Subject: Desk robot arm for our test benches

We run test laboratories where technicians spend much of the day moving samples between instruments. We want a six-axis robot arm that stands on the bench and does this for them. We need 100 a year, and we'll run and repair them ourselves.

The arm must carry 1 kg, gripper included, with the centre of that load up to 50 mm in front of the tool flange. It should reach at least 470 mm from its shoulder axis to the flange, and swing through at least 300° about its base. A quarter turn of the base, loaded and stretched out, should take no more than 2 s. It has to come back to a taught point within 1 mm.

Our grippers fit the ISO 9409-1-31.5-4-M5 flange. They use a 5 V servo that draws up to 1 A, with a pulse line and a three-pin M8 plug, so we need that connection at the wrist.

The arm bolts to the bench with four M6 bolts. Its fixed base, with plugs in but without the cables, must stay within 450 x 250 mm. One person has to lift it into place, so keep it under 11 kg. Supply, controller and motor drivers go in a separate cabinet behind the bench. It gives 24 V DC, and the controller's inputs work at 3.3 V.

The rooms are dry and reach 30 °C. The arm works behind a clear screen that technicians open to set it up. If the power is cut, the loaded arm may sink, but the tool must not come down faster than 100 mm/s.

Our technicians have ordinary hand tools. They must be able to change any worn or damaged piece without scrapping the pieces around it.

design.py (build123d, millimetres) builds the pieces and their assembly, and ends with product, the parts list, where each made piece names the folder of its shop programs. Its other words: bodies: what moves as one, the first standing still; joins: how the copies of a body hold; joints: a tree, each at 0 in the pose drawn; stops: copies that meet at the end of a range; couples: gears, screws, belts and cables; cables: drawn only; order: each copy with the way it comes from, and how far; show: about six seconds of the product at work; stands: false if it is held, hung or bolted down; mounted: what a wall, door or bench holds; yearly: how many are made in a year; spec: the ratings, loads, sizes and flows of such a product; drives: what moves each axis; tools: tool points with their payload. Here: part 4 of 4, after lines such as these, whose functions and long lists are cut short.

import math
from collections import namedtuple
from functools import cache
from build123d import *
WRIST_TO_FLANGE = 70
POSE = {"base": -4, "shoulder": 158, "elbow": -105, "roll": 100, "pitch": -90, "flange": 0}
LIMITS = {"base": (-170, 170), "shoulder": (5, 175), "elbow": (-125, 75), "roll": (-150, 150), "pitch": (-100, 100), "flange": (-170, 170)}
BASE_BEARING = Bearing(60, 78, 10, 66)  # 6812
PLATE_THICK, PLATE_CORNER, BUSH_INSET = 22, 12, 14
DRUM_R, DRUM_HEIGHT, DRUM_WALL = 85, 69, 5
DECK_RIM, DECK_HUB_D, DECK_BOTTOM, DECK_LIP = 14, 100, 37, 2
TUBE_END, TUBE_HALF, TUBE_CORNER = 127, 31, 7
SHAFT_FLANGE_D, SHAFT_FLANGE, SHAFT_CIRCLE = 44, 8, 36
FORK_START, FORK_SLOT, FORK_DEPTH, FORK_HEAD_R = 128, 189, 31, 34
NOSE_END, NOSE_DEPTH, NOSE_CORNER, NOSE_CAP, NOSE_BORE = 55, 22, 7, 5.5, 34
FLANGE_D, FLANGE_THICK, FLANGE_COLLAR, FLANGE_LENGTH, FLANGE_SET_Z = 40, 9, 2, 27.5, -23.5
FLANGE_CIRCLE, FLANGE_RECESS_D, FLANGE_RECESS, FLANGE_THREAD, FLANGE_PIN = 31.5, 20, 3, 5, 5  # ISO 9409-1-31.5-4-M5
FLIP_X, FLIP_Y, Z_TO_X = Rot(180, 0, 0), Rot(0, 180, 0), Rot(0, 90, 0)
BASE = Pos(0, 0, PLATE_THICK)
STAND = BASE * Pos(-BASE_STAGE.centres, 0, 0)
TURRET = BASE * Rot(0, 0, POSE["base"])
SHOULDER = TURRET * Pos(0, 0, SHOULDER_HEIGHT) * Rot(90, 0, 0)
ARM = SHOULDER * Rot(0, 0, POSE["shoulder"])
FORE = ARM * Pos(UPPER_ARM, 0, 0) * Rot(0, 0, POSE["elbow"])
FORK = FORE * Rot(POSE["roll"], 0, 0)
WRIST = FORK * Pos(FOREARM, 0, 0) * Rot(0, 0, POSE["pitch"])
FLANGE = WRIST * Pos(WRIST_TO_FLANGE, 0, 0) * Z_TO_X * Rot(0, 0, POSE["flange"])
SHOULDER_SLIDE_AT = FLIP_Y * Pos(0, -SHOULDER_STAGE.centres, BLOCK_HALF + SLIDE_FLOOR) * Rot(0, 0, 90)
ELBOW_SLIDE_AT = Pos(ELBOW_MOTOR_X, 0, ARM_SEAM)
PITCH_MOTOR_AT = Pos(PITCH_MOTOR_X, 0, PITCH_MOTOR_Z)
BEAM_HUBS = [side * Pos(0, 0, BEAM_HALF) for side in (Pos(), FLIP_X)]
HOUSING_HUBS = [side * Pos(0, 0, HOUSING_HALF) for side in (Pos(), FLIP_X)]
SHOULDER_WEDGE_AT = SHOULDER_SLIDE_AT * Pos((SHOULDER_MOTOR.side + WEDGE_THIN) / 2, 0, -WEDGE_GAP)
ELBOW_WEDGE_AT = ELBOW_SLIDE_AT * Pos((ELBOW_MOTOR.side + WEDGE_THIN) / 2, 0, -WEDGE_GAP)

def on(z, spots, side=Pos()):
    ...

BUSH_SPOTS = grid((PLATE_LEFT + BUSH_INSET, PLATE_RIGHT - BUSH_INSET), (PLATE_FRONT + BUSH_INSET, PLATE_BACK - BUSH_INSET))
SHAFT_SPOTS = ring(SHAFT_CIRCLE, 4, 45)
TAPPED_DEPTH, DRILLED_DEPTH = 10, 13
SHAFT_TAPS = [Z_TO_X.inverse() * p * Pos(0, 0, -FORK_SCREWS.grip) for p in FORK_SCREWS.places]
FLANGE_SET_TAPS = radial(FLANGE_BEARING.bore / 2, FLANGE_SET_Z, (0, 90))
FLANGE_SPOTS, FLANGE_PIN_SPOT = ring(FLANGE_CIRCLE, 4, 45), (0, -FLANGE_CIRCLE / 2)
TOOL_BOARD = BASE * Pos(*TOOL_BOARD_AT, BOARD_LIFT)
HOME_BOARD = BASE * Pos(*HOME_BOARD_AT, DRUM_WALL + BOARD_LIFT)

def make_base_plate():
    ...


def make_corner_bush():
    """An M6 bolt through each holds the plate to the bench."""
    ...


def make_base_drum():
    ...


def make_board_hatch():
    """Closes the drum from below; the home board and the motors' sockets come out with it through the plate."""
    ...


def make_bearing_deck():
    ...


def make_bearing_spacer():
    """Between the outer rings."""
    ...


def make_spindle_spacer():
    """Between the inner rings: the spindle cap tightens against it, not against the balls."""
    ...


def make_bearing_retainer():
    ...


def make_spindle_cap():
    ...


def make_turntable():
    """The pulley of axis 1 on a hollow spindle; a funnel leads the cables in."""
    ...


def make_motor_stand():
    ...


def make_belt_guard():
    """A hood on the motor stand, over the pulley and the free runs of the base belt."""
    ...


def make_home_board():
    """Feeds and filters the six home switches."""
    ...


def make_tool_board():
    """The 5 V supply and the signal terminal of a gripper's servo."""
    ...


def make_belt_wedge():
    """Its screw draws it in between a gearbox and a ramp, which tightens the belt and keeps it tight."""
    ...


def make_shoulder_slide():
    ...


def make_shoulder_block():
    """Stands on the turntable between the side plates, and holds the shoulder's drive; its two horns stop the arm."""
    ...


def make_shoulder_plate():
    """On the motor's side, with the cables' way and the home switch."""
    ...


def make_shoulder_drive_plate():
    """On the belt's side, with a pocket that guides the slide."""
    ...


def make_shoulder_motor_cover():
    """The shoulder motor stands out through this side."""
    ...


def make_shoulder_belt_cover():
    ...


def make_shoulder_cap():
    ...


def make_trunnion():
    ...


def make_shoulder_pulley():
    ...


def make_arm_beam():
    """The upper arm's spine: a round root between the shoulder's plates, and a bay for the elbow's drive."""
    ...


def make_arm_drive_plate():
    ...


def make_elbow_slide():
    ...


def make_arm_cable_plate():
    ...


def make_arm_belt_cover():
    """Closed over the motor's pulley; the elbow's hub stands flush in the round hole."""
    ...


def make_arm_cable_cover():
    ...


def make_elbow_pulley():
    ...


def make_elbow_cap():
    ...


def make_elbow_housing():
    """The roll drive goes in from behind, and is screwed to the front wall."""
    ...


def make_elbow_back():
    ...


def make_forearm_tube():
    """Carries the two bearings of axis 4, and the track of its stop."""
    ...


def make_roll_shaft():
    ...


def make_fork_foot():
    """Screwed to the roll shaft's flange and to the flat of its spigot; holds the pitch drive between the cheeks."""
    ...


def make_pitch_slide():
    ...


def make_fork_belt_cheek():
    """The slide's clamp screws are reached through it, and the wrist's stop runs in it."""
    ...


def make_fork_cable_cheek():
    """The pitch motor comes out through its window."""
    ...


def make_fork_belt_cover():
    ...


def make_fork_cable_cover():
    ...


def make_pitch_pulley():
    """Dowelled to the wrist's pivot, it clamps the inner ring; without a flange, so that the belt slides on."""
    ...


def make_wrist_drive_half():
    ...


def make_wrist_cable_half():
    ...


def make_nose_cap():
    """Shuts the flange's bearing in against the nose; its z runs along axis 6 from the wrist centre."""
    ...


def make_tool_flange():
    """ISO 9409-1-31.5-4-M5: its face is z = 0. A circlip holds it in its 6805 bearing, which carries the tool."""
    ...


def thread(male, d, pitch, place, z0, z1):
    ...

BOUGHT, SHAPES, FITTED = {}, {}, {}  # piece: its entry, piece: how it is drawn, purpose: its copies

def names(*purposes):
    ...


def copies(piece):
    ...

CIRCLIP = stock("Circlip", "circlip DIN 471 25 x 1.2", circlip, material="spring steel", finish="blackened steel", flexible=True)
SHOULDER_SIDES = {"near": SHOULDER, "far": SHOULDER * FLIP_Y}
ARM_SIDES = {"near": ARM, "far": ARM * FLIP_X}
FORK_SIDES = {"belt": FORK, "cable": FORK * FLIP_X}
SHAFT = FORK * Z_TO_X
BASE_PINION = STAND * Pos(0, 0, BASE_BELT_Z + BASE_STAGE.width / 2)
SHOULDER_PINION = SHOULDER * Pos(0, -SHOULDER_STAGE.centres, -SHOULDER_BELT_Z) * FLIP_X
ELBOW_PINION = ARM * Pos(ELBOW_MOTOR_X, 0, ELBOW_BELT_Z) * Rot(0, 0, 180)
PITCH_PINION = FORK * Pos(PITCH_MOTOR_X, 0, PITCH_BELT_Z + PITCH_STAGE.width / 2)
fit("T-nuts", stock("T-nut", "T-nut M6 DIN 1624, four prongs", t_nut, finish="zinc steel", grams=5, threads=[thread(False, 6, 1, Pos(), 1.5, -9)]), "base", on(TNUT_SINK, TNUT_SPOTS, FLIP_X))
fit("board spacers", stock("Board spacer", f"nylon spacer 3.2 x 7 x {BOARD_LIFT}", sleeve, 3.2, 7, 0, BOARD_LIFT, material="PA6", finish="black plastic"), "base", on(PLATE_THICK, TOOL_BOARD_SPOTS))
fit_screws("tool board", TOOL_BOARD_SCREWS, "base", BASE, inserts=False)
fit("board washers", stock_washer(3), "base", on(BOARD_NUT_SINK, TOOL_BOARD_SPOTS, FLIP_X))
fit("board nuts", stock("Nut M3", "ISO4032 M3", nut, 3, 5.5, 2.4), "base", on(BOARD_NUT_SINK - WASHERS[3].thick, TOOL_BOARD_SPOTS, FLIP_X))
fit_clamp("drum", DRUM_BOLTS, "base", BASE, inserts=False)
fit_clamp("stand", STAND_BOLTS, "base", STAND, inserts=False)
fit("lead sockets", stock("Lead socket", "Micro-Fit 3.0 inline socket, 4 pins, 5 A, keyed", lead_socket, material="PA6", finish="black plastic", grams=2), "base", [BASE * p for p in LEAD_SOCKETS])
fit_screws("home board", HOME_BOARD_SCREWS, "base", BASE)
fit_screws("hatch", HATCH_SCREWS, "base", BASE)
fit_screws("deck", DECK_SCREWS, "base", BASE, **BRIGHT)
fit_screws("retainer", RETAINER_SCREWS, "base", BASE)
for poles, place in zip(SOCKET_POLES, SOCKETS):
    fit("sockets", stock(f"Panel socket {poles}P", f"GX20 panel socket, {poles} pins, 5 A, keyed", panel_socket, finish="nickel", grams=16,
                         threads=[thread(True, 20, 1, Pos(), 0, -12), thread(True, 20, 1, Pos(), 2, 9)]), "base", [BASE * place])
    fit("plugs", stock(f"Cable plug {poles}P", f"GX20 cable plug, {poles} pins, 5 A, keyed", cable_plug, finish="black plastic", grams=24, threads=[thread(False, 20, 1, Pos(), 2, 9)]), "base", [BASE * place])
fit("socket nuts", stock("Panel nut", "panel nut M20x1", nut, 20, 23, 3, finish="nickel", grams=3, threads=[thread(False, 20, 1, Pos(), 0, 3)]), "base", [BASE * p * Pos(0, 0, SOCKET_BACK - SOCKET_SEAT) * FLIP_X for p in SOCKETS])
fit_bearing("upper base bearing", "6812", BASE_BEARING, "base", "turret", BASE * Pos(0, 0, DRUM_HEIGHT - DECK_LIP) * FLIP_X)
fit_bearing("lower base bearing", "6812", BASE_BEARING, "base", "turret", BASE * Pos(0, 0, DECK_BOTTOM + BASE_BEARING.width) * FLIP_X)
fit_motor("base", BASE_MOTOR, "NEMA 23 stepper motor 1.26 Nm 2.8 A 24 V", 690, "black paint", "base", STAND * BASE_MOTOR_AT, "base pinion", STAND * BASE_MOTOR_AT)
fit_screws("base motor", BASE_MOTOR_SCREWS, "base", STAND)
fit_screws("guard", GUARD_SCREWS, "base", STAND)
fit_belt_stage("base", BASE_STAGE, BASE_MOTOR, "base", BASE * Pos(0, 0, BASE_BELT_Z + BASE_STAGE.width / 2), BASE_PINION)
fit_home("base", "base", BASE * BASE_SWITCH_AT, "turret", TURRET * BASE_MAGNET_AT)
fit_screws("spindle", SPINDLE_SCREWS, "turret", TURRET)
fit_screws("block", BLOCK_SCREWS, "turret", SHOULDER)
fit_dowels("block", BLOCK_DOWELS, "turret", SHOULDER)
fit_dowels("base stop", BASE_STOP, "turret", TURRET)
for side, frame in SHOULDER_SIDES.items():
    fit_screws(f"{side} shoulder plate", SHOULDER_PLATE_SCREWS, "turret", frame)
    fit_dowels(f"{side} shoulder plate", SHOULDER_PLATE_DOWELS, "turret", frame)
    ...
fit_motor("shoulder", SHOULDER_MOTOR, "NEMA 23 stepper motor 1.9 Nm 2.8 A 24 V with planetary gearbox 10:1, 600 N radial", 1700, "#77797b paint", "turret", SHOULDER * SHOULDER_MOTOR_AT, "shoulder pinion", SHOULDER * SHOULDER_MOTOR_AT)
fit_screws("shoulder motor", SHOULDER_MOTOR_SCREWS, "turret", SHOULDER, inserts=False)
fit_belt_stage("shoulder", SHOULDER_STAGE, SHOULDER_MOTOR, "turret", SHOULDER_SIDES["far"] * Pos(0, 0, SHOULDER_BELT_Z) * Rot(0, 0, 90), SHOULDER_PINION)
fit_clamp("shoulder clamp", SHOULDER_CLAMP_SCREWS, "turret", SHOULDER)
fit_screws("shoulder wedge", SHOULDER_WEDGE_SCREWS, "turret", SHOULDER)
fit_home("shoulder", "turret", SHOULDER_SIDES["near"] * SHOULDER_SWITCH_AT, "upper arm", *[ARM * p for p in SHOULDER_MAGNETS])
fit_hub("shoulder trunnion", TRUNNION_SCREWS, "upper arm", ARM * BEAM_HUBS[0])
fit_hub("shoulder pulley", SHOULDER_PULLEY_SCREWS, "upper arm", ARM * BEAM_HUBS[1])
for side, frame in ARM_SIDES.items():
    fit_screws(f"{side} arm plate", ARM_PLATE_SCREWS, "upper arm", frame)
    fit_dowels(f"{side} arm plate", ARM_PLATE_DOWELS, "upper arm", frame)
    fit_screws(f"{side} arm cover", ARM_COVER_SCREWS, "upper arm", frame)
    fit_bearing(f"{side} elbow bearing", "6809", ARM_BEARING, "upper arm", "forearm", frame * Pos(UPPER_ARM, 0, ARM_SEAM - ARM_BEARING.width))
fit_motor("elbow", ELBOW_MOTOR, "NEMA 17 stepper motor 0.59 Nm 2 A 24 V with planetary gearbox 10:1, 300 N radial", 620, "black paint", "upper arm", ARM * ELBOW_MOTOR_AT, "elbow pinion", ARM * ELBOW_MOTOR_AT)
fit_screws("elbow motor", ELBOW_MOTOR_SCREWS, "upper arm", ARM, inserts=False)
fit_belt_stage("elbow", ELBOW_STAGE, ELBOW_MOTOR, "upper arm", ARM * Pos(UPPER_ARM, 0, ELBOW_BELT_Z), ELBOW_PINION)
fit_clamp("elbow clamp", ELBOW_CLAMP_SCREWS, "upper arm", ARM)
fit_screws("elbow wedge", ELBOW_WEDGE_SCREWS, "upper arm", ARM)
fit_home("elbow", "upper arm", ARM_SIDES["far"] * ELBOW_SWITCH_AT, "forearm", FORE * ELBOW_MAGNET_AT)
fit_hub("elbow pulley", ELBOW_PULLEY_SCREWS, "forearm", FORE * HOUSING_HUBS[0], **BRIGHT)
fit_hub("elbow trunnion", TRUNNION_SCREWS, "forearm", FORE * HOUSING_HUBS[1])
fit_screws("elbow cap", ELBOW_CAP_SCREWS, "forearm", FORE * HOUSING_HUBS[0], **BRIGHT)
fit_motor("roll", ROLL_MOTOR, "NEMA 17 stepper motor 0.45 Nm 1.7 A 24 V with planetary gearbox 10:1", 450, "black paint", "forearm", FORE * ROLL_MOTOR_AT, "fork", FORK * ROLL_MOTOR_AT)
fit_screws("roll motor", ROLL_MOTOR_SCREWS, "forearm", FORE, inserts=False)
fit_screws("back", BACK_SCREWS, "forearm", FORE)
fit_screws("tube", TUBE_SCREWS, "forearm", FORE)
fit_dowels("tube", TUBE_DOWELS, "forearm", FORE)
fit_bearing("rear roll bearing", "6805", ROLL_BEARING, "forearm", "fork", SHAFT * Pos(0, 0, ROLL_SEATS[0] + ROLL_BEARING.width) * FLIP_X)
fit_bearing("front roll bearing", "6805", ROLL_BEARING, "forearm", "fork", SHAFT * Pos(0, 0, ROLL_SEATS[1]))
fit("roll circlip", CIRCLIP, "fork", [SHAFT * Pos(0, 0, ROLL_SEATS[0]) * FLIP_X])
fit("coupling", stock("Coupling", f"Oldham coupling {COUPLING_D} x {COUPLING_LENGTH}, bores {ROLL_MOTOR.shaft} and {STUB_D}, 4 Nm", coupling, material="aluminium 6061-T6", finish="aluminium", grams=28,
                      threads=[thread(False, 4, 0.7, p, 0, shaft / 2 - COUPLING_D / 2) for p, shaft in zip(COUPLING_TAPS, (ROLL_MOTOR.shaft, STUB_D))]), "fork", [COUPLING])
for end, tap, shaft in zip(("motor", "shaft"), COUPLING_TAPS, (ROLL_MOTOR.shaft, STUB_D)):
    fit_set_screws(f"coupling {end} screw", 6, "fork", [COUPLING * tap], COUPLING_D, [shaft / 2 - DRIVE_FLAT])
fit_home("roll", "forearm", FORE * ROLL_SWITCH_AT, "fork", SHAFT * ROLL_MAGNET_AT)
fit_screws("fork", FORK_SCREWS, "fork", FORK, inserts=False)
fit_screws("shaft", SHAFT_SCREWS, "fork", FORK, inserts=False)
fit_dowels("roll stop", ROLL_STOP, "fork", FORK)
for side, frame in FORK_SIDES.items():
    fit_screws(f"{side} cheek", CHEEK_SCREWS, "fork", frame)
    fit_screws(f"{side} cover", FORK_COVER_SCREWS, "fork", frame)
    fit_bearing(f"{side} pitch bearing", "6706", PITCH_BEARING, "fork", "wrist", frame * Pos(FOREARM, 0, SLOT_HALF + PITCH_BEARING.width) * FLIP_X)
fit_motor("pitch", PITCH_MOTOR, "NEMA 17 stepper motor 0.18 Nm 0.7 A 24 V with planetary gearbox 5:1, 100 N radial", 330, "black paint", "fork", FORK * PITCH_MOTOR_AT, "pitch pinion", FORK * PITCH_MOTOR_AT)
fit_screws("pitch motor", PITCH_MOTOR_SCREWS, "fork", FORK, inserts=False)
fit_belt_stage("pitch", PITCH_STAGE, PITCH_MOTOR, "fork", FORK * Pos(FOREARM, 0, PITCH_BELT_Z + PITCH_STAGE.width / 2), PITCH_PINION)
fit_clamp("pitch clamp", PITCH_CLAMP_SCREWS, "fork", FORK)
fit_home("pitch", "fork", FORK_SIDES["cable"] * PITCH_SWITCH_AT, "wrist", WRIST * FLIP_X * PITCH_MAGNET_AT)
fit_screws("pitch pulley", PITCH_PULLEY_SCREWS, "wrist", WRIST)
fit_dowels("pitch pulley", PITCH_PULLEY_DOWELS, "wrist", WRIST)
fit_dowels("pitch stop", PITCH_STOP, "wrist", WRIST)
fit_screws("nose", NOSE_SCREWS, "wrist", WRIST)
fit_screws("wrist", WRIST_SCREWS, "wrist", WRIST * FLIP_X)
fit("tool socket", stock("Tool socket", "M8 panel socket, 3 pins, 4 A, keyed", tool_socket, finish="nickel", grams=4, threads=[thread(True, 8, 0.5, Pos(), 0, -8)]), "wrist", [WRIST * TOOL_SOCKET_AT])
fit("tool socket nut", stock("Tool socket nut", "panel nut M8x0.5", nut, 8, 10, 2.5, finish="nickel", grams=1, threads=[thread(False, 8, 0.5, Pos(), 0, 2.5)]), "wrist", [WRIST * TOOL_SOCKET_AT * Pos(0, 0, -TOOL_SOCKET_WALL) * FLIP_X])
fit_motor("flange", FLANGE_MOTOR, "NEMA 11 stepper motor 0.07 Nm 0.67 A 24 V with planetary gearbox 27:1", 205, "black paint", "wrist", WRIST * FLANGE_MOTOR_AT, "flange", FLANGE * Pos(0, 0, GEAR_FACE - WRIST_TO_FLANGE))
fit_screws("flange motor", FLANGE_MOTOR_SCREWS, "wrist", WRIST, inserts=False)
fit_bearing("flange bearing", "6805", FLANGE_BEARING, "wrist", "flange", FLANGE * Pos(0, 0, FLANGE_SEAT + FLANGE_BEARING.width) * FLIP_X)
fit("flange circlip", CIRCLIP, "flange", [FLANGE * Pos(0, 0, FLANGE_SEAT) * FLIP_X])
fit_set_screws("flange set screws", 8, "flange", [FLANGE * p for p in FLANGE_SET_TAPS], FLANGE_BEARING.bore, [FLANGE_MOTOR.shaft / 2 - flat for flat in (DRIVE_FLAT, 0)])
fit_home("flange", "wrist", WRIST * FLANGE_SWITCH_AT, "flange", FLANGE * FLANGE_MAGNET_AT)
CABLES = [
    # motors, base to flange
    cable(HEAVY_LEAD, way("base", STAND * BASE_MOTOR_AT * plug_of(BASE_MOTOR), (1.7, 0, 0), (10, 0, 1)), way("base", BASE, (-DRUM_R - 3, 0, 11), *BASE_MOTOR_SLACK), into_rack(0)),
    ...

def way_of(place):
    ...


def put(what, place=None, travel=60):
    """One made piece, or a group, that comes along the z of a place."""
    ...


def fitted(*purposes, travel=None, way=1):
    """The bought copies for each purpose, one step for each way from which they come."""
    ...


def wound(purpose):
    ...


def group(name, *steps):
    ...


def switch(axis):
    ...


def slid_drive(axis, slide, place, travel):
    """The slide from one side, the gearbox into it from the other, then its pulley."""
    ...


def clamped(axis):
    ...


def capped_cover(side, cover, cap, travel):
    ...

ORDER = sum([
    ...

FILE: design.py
    group("wrist", put("Wrist drive half-1"), fitted("wrist inserts", "pitch pulley inserts", "pitch pulley dowels", "pitch stop dowels"), put("@tool socket", FORK_SIDES["cable"], 20),
          [{"put": names("flange motor"), "from": way_of(FORK_SIDES["cable"]), "travel": 40}], put("@wrist lid", FORK_SIDES["cable"]), fitted("wrist screws", "nose inserts"),
          fitted("flange motor screws", travel=25), put("@flange", FLANGE), fitted("nose screws"), fitted("flange set screws", travel=25), switch("flange")),
    group("belt cheek", put("Fork belt cheek-1"), fitted("belt cover inserts", "belt pitch bearing")),
    group("cable cheek", put("Fork cable cheek-1"), fitted("cable cover inserts", "cable pitch bearing"), switch("pitch")),
    group("foot", put("Fork foot-1"), fitted("belt cheek inserts", "cable cheek inserts", "pitch clamp inserts", "roll stop dowels")),
    put("@foot", SHAFT), fitted("shaft screws", travel=75), fitted("fork screws"), slid_drive("pitch", "Pitch slide-1", FORK_SIDES["belt"], 70),
    put("@belt cheek", FORK_SIDES["belt"]), fitted("belt cheek screws"), put("@wrist", FORK_SIDES["cable"], 80), put("@cable cheek", FORK_SIDES["cable"]), fitted("cable cheek screws"),
    put("Pitch pulley-1", FORK_SIDES["belt"]), fitted("pitch pulley screws"), wound("pitch belt"), clamped("pitch"),

    put("Fork belt cover-1", FORK_SIDES["belt"], 25), fitted("belt cover screws"), put("Fork cable cover-1", FORK_SIDES["cable"], 25), fitted("cable cover screws"),
    put("Arm belt cover-1", ARM_SIDES["near"]), fitted("near arm cover screws"), put("Arm cable cover-1", ARM_SIDES["far"]), fitted("far arm cover screws"),
    capped_cover("near", "Shoulder motor cover-1", "Shoulder cap-1", 90), capped_cover("far", "Shoulder belt cover-1", "Shoulder cap-2", 60),
], [])


# ================================================================ what is pressed, melted or glued in
def joined(how, host, *purposes, only=""):
    return [[name, host, how] for name in names(*purposes) if only in name]


def seated(housing, shaft, bearing):
    """Both rings are pressed dry against shoulders, and can be pushed out again."""
    return joined("press", housing, bearing, only="outer") + joined("press", shaft, bearing, only="inner")


def wrist_half_at(place):
    return "Wrist drive half-1" if (WRIST.inverse() * place).position.Z > 0 else "Wrist cable half-1"


INSERTS = {
    "Base drum-1": ["hatch"], "Board hatch-1": ["home board"], "Bearing deck-1": ["deck", "retainer", "base switch"], "Motor stand-1": ["base motor", "guard"], "Turntable-1": ["spindle", "block"],
    "Shoulder block-1": ["near shoulder plate", "far shoulder plate", "shoulder clamp"], "Shoulder plate-1": ["near waist", "near crown", "shoulder switch"], "Shoulder drive plate-1": ["far waist", "far crown"],
    "Shoulder cap-1": ["near cap"], "Shoulder cap-2": ["far cap"], "Belt wedge-1": ["shoulder wedge"], "Belt wedge-2": ["elbow wedge"],
    "Arm beam-1": ["shoulder trunnion", "shoulder pulley", "near arm plate", "far arm plate"], "Arm drive plate-1": ["near arm cover", "elbow clamp"], "Arm cable plate-1": ["far arm cover", "elbow switch"],
    "Elbow pulley-1": ["elbow cap"], "Elbow housing-1": ["elbow pulley", "elbow trunnion", "tube", "back"], "Forearm tube-1": ["roll switch"],
    "Fork foot-1": ["belt cheek", "cable cheek", "pitch clamp"], "Fork belt cheek-1": ["belt cover"], "Fork cable cheek-1": ["cable cover", "pitch switch"], "Wrist drive half-1": ["wrist", "pitch pulley"],
}
DOWELS = {
    "Turntable-1": ["block"], "Shoulder block-1": ["near shoulder plate", "far shoulder plate"], "Trunnion-1": ["shoulder trunnion"], "Shoulder pulley-1": ["shoulder pulley"],
    "Arm beam-1": ["near arm plate", "far arm plate"], "Elbow pulley-1": ["elbow pulley"], "Trunnion-2": ["elbow trunnion"], "Elbow housing-1": ["tube"], "Wrist drive half-1": ["pitch pulley"],
}
STOP_DOWELS = {"base": "Turntable-1", "roll": "Fork foot-1", "pitch": "Wrist drive half-1"}
MAGNETS = {"base": "Turntable-1", "shoulder": "Arm beam-1", "elbow": "Elbow housing-1", "roll": "Roll shaft-1", "pitch": "Wrist cable half-1", "flange": "Tool flange-1"}
JOINS = sum([
    *[joined("press", host, *(f"{purpose} inserts" for purpose in purposes)) for host, purposes in INSERTS.items()],
    [[c.name, wrist_half_at(c.place), "press"] for c in FITTED["nose inserts"] + FITTED["flange switch inserts"]],
    *[joined("press", host, *(f"{purpose} dowels" for purpose in purposes)) for host, purposes in DOWELS.items()],
    *[joined("glue", host, f"{axis} stop dowels") for axis, host in STOP_DOWELS.items()],
    *[joined("glue", host, f"{axis} magnet") for axis, host in MAGNETS.items()],
    [[f"Corner bush-{k}", "Base plate-1", "glue"] for k in (1, 2, 3, 4)],
    joined("press", "Base plate-1", "T-nuts"),  # held by their prongs, which aren't drawn
    joined("press", "Board hatch-1", "lead sockets"),
    joined("snap", "Roll shaft-1", "roll circlip"), joined("snap", "Tool flange-1", "flange circlip"),
    seated("Bearing deck-1", "Turntable-1", "upper base bearing"), seated("Bearing deck-1", "Turntable-1", "lower base bearing"),
    seated("Shoulder plate-1", "Trunnion-1", "near shoulder bearing"), seated("Shoulder drive plate-1", "Shoulder pulley-1", "far shoulder bearing"),
    seated("Arm drive plate-1", "Elbow pulley-1", "near elbow bearing"), seated("Arm cable plate-1", "Trunnion-2", "far elbow bearing"),
    seated("Forearm tube-1", "Roll shaft-1", "rear roll bearing"), seated("Forearm tube-1", "Roll shaft-1", "front roll bearing"),
    seated("Fork belt cheek-1", "Wrist drive half-1", "belt pitch bearing"), seated("Fork cable cheek-1", "Wrist cable half-1", "cable pitch bearing"),
    seated("Nose cap-1", "Tool flange-1", "flange bearing"),
], [])


# ================================================================ the arm
if __name__ == "__main__":
    corner_bush, shoulder_cap, trunnion, belt_wedge = make_corner_bush(), make_shoulder_cap(), make_trunnion(), make_belt_wedge()
    assembly = Compound(children=[
        Pos() * make_base_plate(),  # Base plate-1
        *[place * corner_bush for place in on(PLATE_THICK, BUSH_SPOTS)],  # Corner bush
        TOOL_BOARD * make_tool_board(),  # Tool board-1
        HOME_BOARD * make_home_board(),  # Home board-1
        BASE * make_base_drum(),  # Base drum-1
        BASE * make_board_hatch(),  # Board hatch-1
        BASE * make_bearing_deck(),  # Bearing deck-1
        BASE * Pos(0, 0, DECK_BOTTOM + BASE_BEARING.width) * make_bearing_spacer(),  # Bearing spacer-1
        BASE * make_bearing_retainer(),  # Bearing retainer-1
        STAND * make_motor_stand(),  # Motor stand-1
        STAND * make_belt_guard(),  # Belt guard-1
        TURRET * make_turntable(),  # Turntable-1
        TURRET * Pos(0, 0, DECK_BOTTOM + BASE_BEARING.width) * make_spindle_spacer(),  # Spindle spacer-1
        TURRET * make_spindle_cap(),  # Spindle cap-1
        SHOULDER * make_shoulder_block(),  # Shoulder block-1
        *[place * belt_wedge for place in (SHOULDER * SHOULDER_WEDGE_AT, ARM * ELBOW_WEDGE_AT)],  # Belt wedge
        SHOULDER_SIDES["near"] * make_shoulder_plate(),  # Shoulder plate-1
        SHOULDER_SIDES["far"] * make_shoulder_drive_plate(),  # Shoulder drive plate-1
        SHOULDER * SHOULDER_SLIDE_AT * make_shoulder_slide(),  # Shoulder slide-1
        SHOULDER_SIDES["near"] * make_shoulder_motor_cover(),  # Shoulder motor cover-1
        SHOULDER_SIDES["far"] * make_shoulder_belt_cover(),  # Shoulder belt cover-1
        *[side * shoulder_cap for side in SHOULDER_SIDES.values()],  # Shoulder cap
        ARM * BEAM_HUBS[0] * trunnion,  # Trunnion-1
        ARM * BEAM_HUBS[1] * make_shoulder_pulley(),  # Shoulder pulley-1
        ARM * make_arm_beam(),  # Arm beam-1
        ARM_SIDES["near"] * make_arm_drive_plate(),  # Arm drive plate-1
        ARM_SIDES["far"] * make_arm_cable_plate(),  # Arm cable plate-1
        ARM * ELBOW_SLIDE_AT * make_elbow_slide(),  # Elbow slide-1
        ARM_SIDES["near"] * make_arm_belt_cover(),  # Arm belt cover-1
        ARM_SIDES["far"] * make_arm_cable_cover(),  # Arm cable cover-1
        FORE * HOUSING_HUBS[0] * make_elbow_pulley(),  # Elbow pulley-1
        FORE * HOUSING_HUBS[0] * make_elbow_cap(),  # Elbow cap-1
        FORE * HOUSING_HUBS[1] * trunnion,  # Trunnion-2
        FORE * make_elbow_housing(),  # Elbow housing-1
        FORE * make_elbow_back(),  # Elbow back-1
        FORE * make_forearm_tube(),  # Forearm tube-1
        SHAFT * make_roll_shaft(),  # Roll shaft-1
        FORK * make_fork_foot(),  # Fork foot-1
        FORK * PITCH_MOTOR_AT * make_pitch_slide(),  # Pitch slide-1
        FORK_SIDES["belt"] * make_fork_belt_cheek(),  # Fork belt cheek-1
        FORK_SIDES["cable"] * make_fork_cable_cheek(),  # Fork cable cheek-1
        FORK_SIDES["belt"] * make_fork_belt_cover(),  # Fork belt cover-1
        FORK_SIDES["cable"] * make_fork_cable_cover(),  # Fork cable cover-1
        WRIST * make_pitch_pulley(),  # Pitch pulley-1
        WRIST * make_wrist_drive_half(),  # Wrist drive half-1
        WRIST * FLIP_X * make_wrist_cable_half(),  # Wrist cable half-1
        WRIST * Z_TO_X * make_nose_cap(),  # Nose cap-1
        FLANGE * make_tool_flange(),  # Tool flange-1
        *copies("T-nut"),  # T-nut
        *copies("Board spacer"),  # Board spacer
        *copies("Panel socket 15P"),  # Panel socket 15P
        *copies("Cable plug 15P"),  # Cable plug 15P
        *copies("Panel socket 14P"),  # Panel socket 14P
        *copies("Cable plug 14P"),  # Cable plug 14P
        *copies("Panel socket 12P"),  # Panel socket 12P
        *copies("Cable plug 12P"),  # Cable plug 12P
        *copies("Panel nut"),  # Panel nut
        *copies("Lead socket"),  # Lead socket
        *copies("Bearing 6812 outer"),  # Bearing 6812 outer
        *copies("Bearing 6812 inner"),  # Bearing 6812 inner
        *copies("Base motor"),  # Base motor
        *copies("Base motor shaft"),  # Base motor shaft
        *copies("Pulley 14T"),  # Pulley 14T
        *copies("Base belt"),  # Base belt
        *copies("Home switch"),  # Home switch
        *copies("Magnet"),  # Magnet
        *copies("Bearing 6809 outer"),  # Bearing 6809 outer
        *copies("Bearing 6809 inner"),  # Bearing 6809 inner
        *copies("Shoulder motor"),  # Shoulder motor
        *copies("Shoulder motor shaft"),  # Shoulder motor shaft
        *copies("Pulley 18T"),  # Pulley 18T
        *copies("Shoulder belt"),  # Shoulder belt
        *copies("Elbow motor"),  # Elbow motor
        *copies("Elbow motor shaft"),  # Elbow motor shaft
        *copies("Pulley 15T"),  # Pulley 15T
        *copies("Elbow belt"),  # Elbow belt
        *copies("Roll motor"),  # Roll motor
        *copies("Roll motor shaft"),  # Roll motor shaft
        *copies("Bearing 6805 outer"),  # Bearing 6805 outer
        *copies("Bearing 6805 inner"),  # Bearing 6805 inner
        *copies("Circlip"),  # Circlip
        *copies("Coupling"),  # Coupling
        *copies("Bearing 6706 outer"),  # Bearing 6706 outer
        *copies("Bearing 6706 inner"),  # Bearing 6706 inner
        *copies("Pitch motor"),  # Pitch motor
        *copies("Pitch motor shaft"),  # Pitch motor shaft
        *copies("Pulley 16T"),  # Pulley 16T
        *copies("Pitch belt"),  # Pitch belt
        *copies("Tool socket"),  # Tool socket
        *copies("Tool socket nut"),  # Tool socket nut
        *copies("Flange motor"),  # Flange motor
        *copies("Flange motor shaft"),  # Flange motor shaft
        *copies("Button screw M3x6"),  # Button screw M3x6
        *copies("Button screw M3x8"),  # Button screw M3x8
        *copies("Button screw M4x10"),  # Button screw M4x10
        *copies("Cap screw M3x6"),  # Cap screw M3x6
        *copies("Cap screw M3x8"),  # Cap screw M3x8
        *copies("Cap screw M3x10"),  # Cap screw M3x10
        *copies("Cap screw M3x25"),  # Cap screw M3x25
        *copies("Cap screw M4x10"),  # Cap screw M4x10
        *copies("Cap screw M4x12"),  # Cap screw M4x12
        *copies("Cap screw M4x16"),  # Cap screw M4x16
        *copies("Cap screw M4x20"),  # Cap screw M4x20
        *copies("Cap screw M4x30"),  # Cap screw M4x30
        *copies("Cap screw M4x70"),  # Cap screw M4x70
        *copies("Cap screw M5x10"),  # Cap screw M5x10
        *copies("Cap screw M5x12"),  # Cap screw M5x12
        *copies("Cap screw M5x20"),  # Cap screw M5x20
        *copies("Cap screw M5x35"),  # Cap screw M5x35
        *copies("Cap screw M5x40"),  # Cap screw M5x40
        *copies("Cap screw M6x25"),  # Cap screw M6x25
        *copies("Countersunk screw M3x8"),  # Countersunk screw M3x8
        *copies("Countersunk screw M3x10"),  # Countersunk screw M3x10
        *copies("Countersunk screw M5x12"),  # Countersunk screw M5x12
        *copies("Dowel"),  # Dowel
        *copies("Small dowel"),  # Small dowel
        *copies("Insert M3"),  # Insert M3
        *copies("Insert M4"),  # Insert M4
        *copies("Insert M5"),  # Insert M5
        *copies("Nut M3"),  # Nut M3
        *copies("Set screw M3x3"),  # Set screw M3x3
        *copies("Set screw M4x4"),  # Set screw M4x4
        *copies("Set screw M4x6"),  # Set screw M4x6
        *copies("Set screw M4x8"),  # Set screw M4x8
        *copies("Washer M3"),  # Washer M3
        *copies("Washer M4"),  # Washer M4
        *copies("Washer M5"),  # Washer M5
        *copies("Washer M6"),  # Washer M6
    ])

GREY, DARK, BLACK, ORANGE = "#616263 plastic", "#4c4d4f plastic", "#222225 plastic", "#ee8212 plastic"
PRINTED = {
    GREY: ["Shoulder block", "Shoulder plate", "Shoulder drive plate", "Shoulder motor cover", "Shoulder belt cover", "Trunnion", "Shoulder pulley", "Arm beam", "Arm drive plate", "Arm cable plate", "Arm belt cover", "Arm cable cover",
           "Elbow pulley", "Elbow cap", "Elbow housing", "Elbow back", "Forearm tube", "Fork foot", "Fork belt cheek", "Fork cable cheek", "Fork belt cover", "Fork cable cover", "Pitch pulley", "Belt wedge"],
    DARK: ["Base drum", "Belt guard", "Board hatch", "Bearing deck", "Bearing spacer", "Bearing retainer", "Spindle spacer", "Spindle cap", "Wrist drive half", "Wrist cable half", "Nose cap"],
    BLACK: ["Turntable"],
    ORANGE: ["Motor stand", "Shoulder cap"],
}
MADE_IN = {
    "base": [],
    "turret": ["Turntable-1", "Spindle spacer-1", "Spindle cap-1", "Shoulder block-1", "Belt wedge-1", "Shoulder plate-1", "Shoulder drive plate-1", "Shoulder slide-1",
               "Shoulder motor cover-1", "Shoulder belt cover-1", "Shoulder cap-1", "Shoulder cap-2"],
    "upper arm": ["Arm beam-1", "Belt wedge-2", "Trunnion-1", "Shoulder pulley-1", "Arm drive plate-1", "Arm cable plate-1", "Elbow slide-1", "Arm belt cover-1", "Arm cable cover-1"],
    "forearm": ["Elbow housing-1", "Elbow pulley-1", "Elbow cap-1", "Trunnion-2", "Elbow back-1", "Forearm tube-1"],
    "fork": ["Roll shaft-1", "Fork foot-1", "Pitch slide-1", "Fork belt cheek-1", "Fork cable cheek-1", "Fork belt cover-1", "Fork cable cover-1"],
    "wrist": ["Wrist drive half-1", "Wrist cable half-1", "Nose cap-1", "Pitch pulley-1"],
    "flange": ["Tool flange-1"],
    **{body: [] for body in ("base pinion", "shoulder pinion", "elbow pinion", "pitch pinion")},
}
BELT_STAGES = {"base": "Turntable-1", "shoulder": "Shoulder pulley-1", "elbow": "Elbow pulley-1", "pitch": "Pitch pulley-1"}
STOPS = [  # axis, the limits at which it is stopped, and what meets there
    ("base", LIMITS["base"], *names("base stop dowels"), "Bearing deck-1"),
    ("shoulder", LIMITS["shoulder"], "Arm beam-1", "Shoulder block-1"),
    ("elbow", LIMITS["elbow"][:1], "Elbow housing-1", "Arm beam-1"),
    ("roll", LIMITS["roll"], *names("roll stop dowels"), "Forearm tube-1"),
    ("pitch", LIMITS["pitch"], *names("pitch stop dowels"), "Fork belt cheek-1"),
]


def made(name, material, finish, **more):
    return {name: {"folder": name.lower().replace(" ", "_"), "material": material, "finish": finish, **more}}


def hinge(name, on_body, moves, place):
    limits = {"range": [end - POSE[name] for end in LIMITS[name]]} if name in LIMITS else {}
    return {"name": name, "type": "hinge", "on": on_body, "moves": moves, "at": list(place.position), "axis": way_of(place), **limits}


def move(seconds, **angles):
    return {"move": {name: angle - POSE[name] for name, angle in angles.items()}, "seconds": seconds}


product = {
    "name": "MiKo-1 printed six-axis robot arm",
    "yearly": 100,
    "pieces": {
        **made("Base plate", "plywood", "#26272a paint"),
        **made("Corner bush", "aluminium 6061-T6", "aluminium"),
        **made("Roll shaft", "aluminium 6061-T6", "aluminium", threads=[thread(False, 4, 0.7, p, 0, -TAPPED_DEPTH) for p in SHAFT_TAPS] + [thread(False, 4, 0.7, p, 0, -SHAFT_FLANGE) for p in on(FORK_START, SHAFT_SPOTS)]),
        **made("Tool flange", "aluminium 6061-T6", "aluminium", threads=[thread(False, FLANGE_THREAD, 0.8, p, 0, -FLANGE_THICK) for p in on(0, FLANGE_SPOTS)] + [thread(False, 4, 0.7, p, 0, -9.5) for p in FLANGE_SET_TAPS]),
        **made("Shoulder slide", "aluminium 6061-T6", "aluminium"),
        **made("Elbow slide", "aluminium 6061-T6", "aluminium"),
        **made("Pitch slide", "aluminium 6061-T6", "aluminium"),
        **made("Home board", "FR4", "green"),
        **made("Tool board", "FR4", "black"),
        **{name: made(name, "PETG", finish)[name] for finish, some in PRINTED.items() for name in some},
        **BOUGHT,
    },
    "bodies": {body: some + [c.name for copies_of in FITTED.values() for c in copies_of if c.body == body] for body, some in MADE_IN.items()},
    "joins": JOINS,
    "joints": [
        hinge("base", "base", "turret", BASE * Pos(0, 0, DRUM_HEIGHT - DECK_RIM)),
        hinge("shoulder", "turret", "upper arm", SHOULDER),
        hinge("elbow", "upper arm", "forearm", FORE),
        hinge("roll", "forearm", "fork", SHAFT * Pos(0, 0, TUBE_END)),
        hinge("pitch", "fork", "wrist", WRIST),
        hinge("flange", "wrist", "flange", FLANGE * Pos(0, 0, NOSE_END - WRIST_TO_FLANGE)),
        hinge("base pinion", "base", "base pinion", BASE_PINION),
        hinge("shoulder pinion", "turret", "shoulder pinion", SHOULDER_PINION),
        hinge("elbow pinion", "upper arm", "elbow pinion", ELBOW_PINION),
        hinge("pitch pinion", "fork", "pitch pinion", PITCH_PINION),
    ],
    "couples": [{"follows": f"{axis} pinion", "drive": axis, "between": [*names(f"{axis} pinion"), pulley], "belt": names(f"{axis} belt")[0]} for axis, pulley in BELT_STAGES.items()],
    "stops": [{"joint": axis, "at": limit - POSE[axis], "between": pair} for axis, limits, *pair in STOPS for limit in limits],
    # Peak is the holding torque at the driver's current limit, through the gearing, less its losses; rated is what the running current gives at low speed.
    # Torque falls towards full speed
    "drives": [
        {"joint": "base", "by": names("base motor"), "rated": 5.5, "peak": 8.5, "speed": 60},  # 1.26 Nm x 7.6: 100 N in the belt
        {"joint": "shoulder", "by": names("shoulder motor"), "rated": 20, "peak": 20, "speed": 40},  # 1.9 Nm x 1.04 / 2.8 A x 33: 420 N in a belt for 560
        {"joint": "elbow", "by": names("elbow motor"), "rated": 8, "peak": 8.4, "speed": 50},  # 0.59 Nm x 1.05 / 2 A x 32: 220 N in a belt for 420
        {"joint": "roll", "by": names("roll motor"), "rated": 1.8, "peak": 2.6, "speed": 90},  # 0.45 Nm x 1.1 / 1.7 A x 10
        {"joint": "pitch", "by": names("pitch motor"), "rated": 1.7, "peak": 1.8, "speed": 90},  # 0.18 Nm x 0.45 / 0.7 A x 18.75: 63 N in a belt for 120
        {"joint": "flange", "by": names("flange motor"), "rated": 1, "peak": 1.4, "speed": 120},  # 0.07 Nm x 27
    ],
    "tools": [{"on": "Tool flange-1", "at": list(FLANGE.position), "payload_kg": 1}],
    "cables": CABLES,
    "order": ORDER,
    "show": [
        move(2.2, shoulder=72, elbow=-70, roll=0, pitch=-92),
        move(0.8, shoulder=42, elbow=-88, pitch=-44),
        move(0.7, shoulder=68, elbow=-75, pitch=-83),
        move(1.5, base=-90, flange=170),
        move(0.7, shoulder=42, elbow=-88, pitch=-44),
        move(0.7, shoulder=68, elbow=-75, pitch=-83),
    ],
    "stands": False,
    "mounted": ["Base plate-1"],
    "spec": {
        "grams": 8960,
        "volts": 24,
        "mates": [["Tool flange-1", "PCD 31.5"]],
    },
}
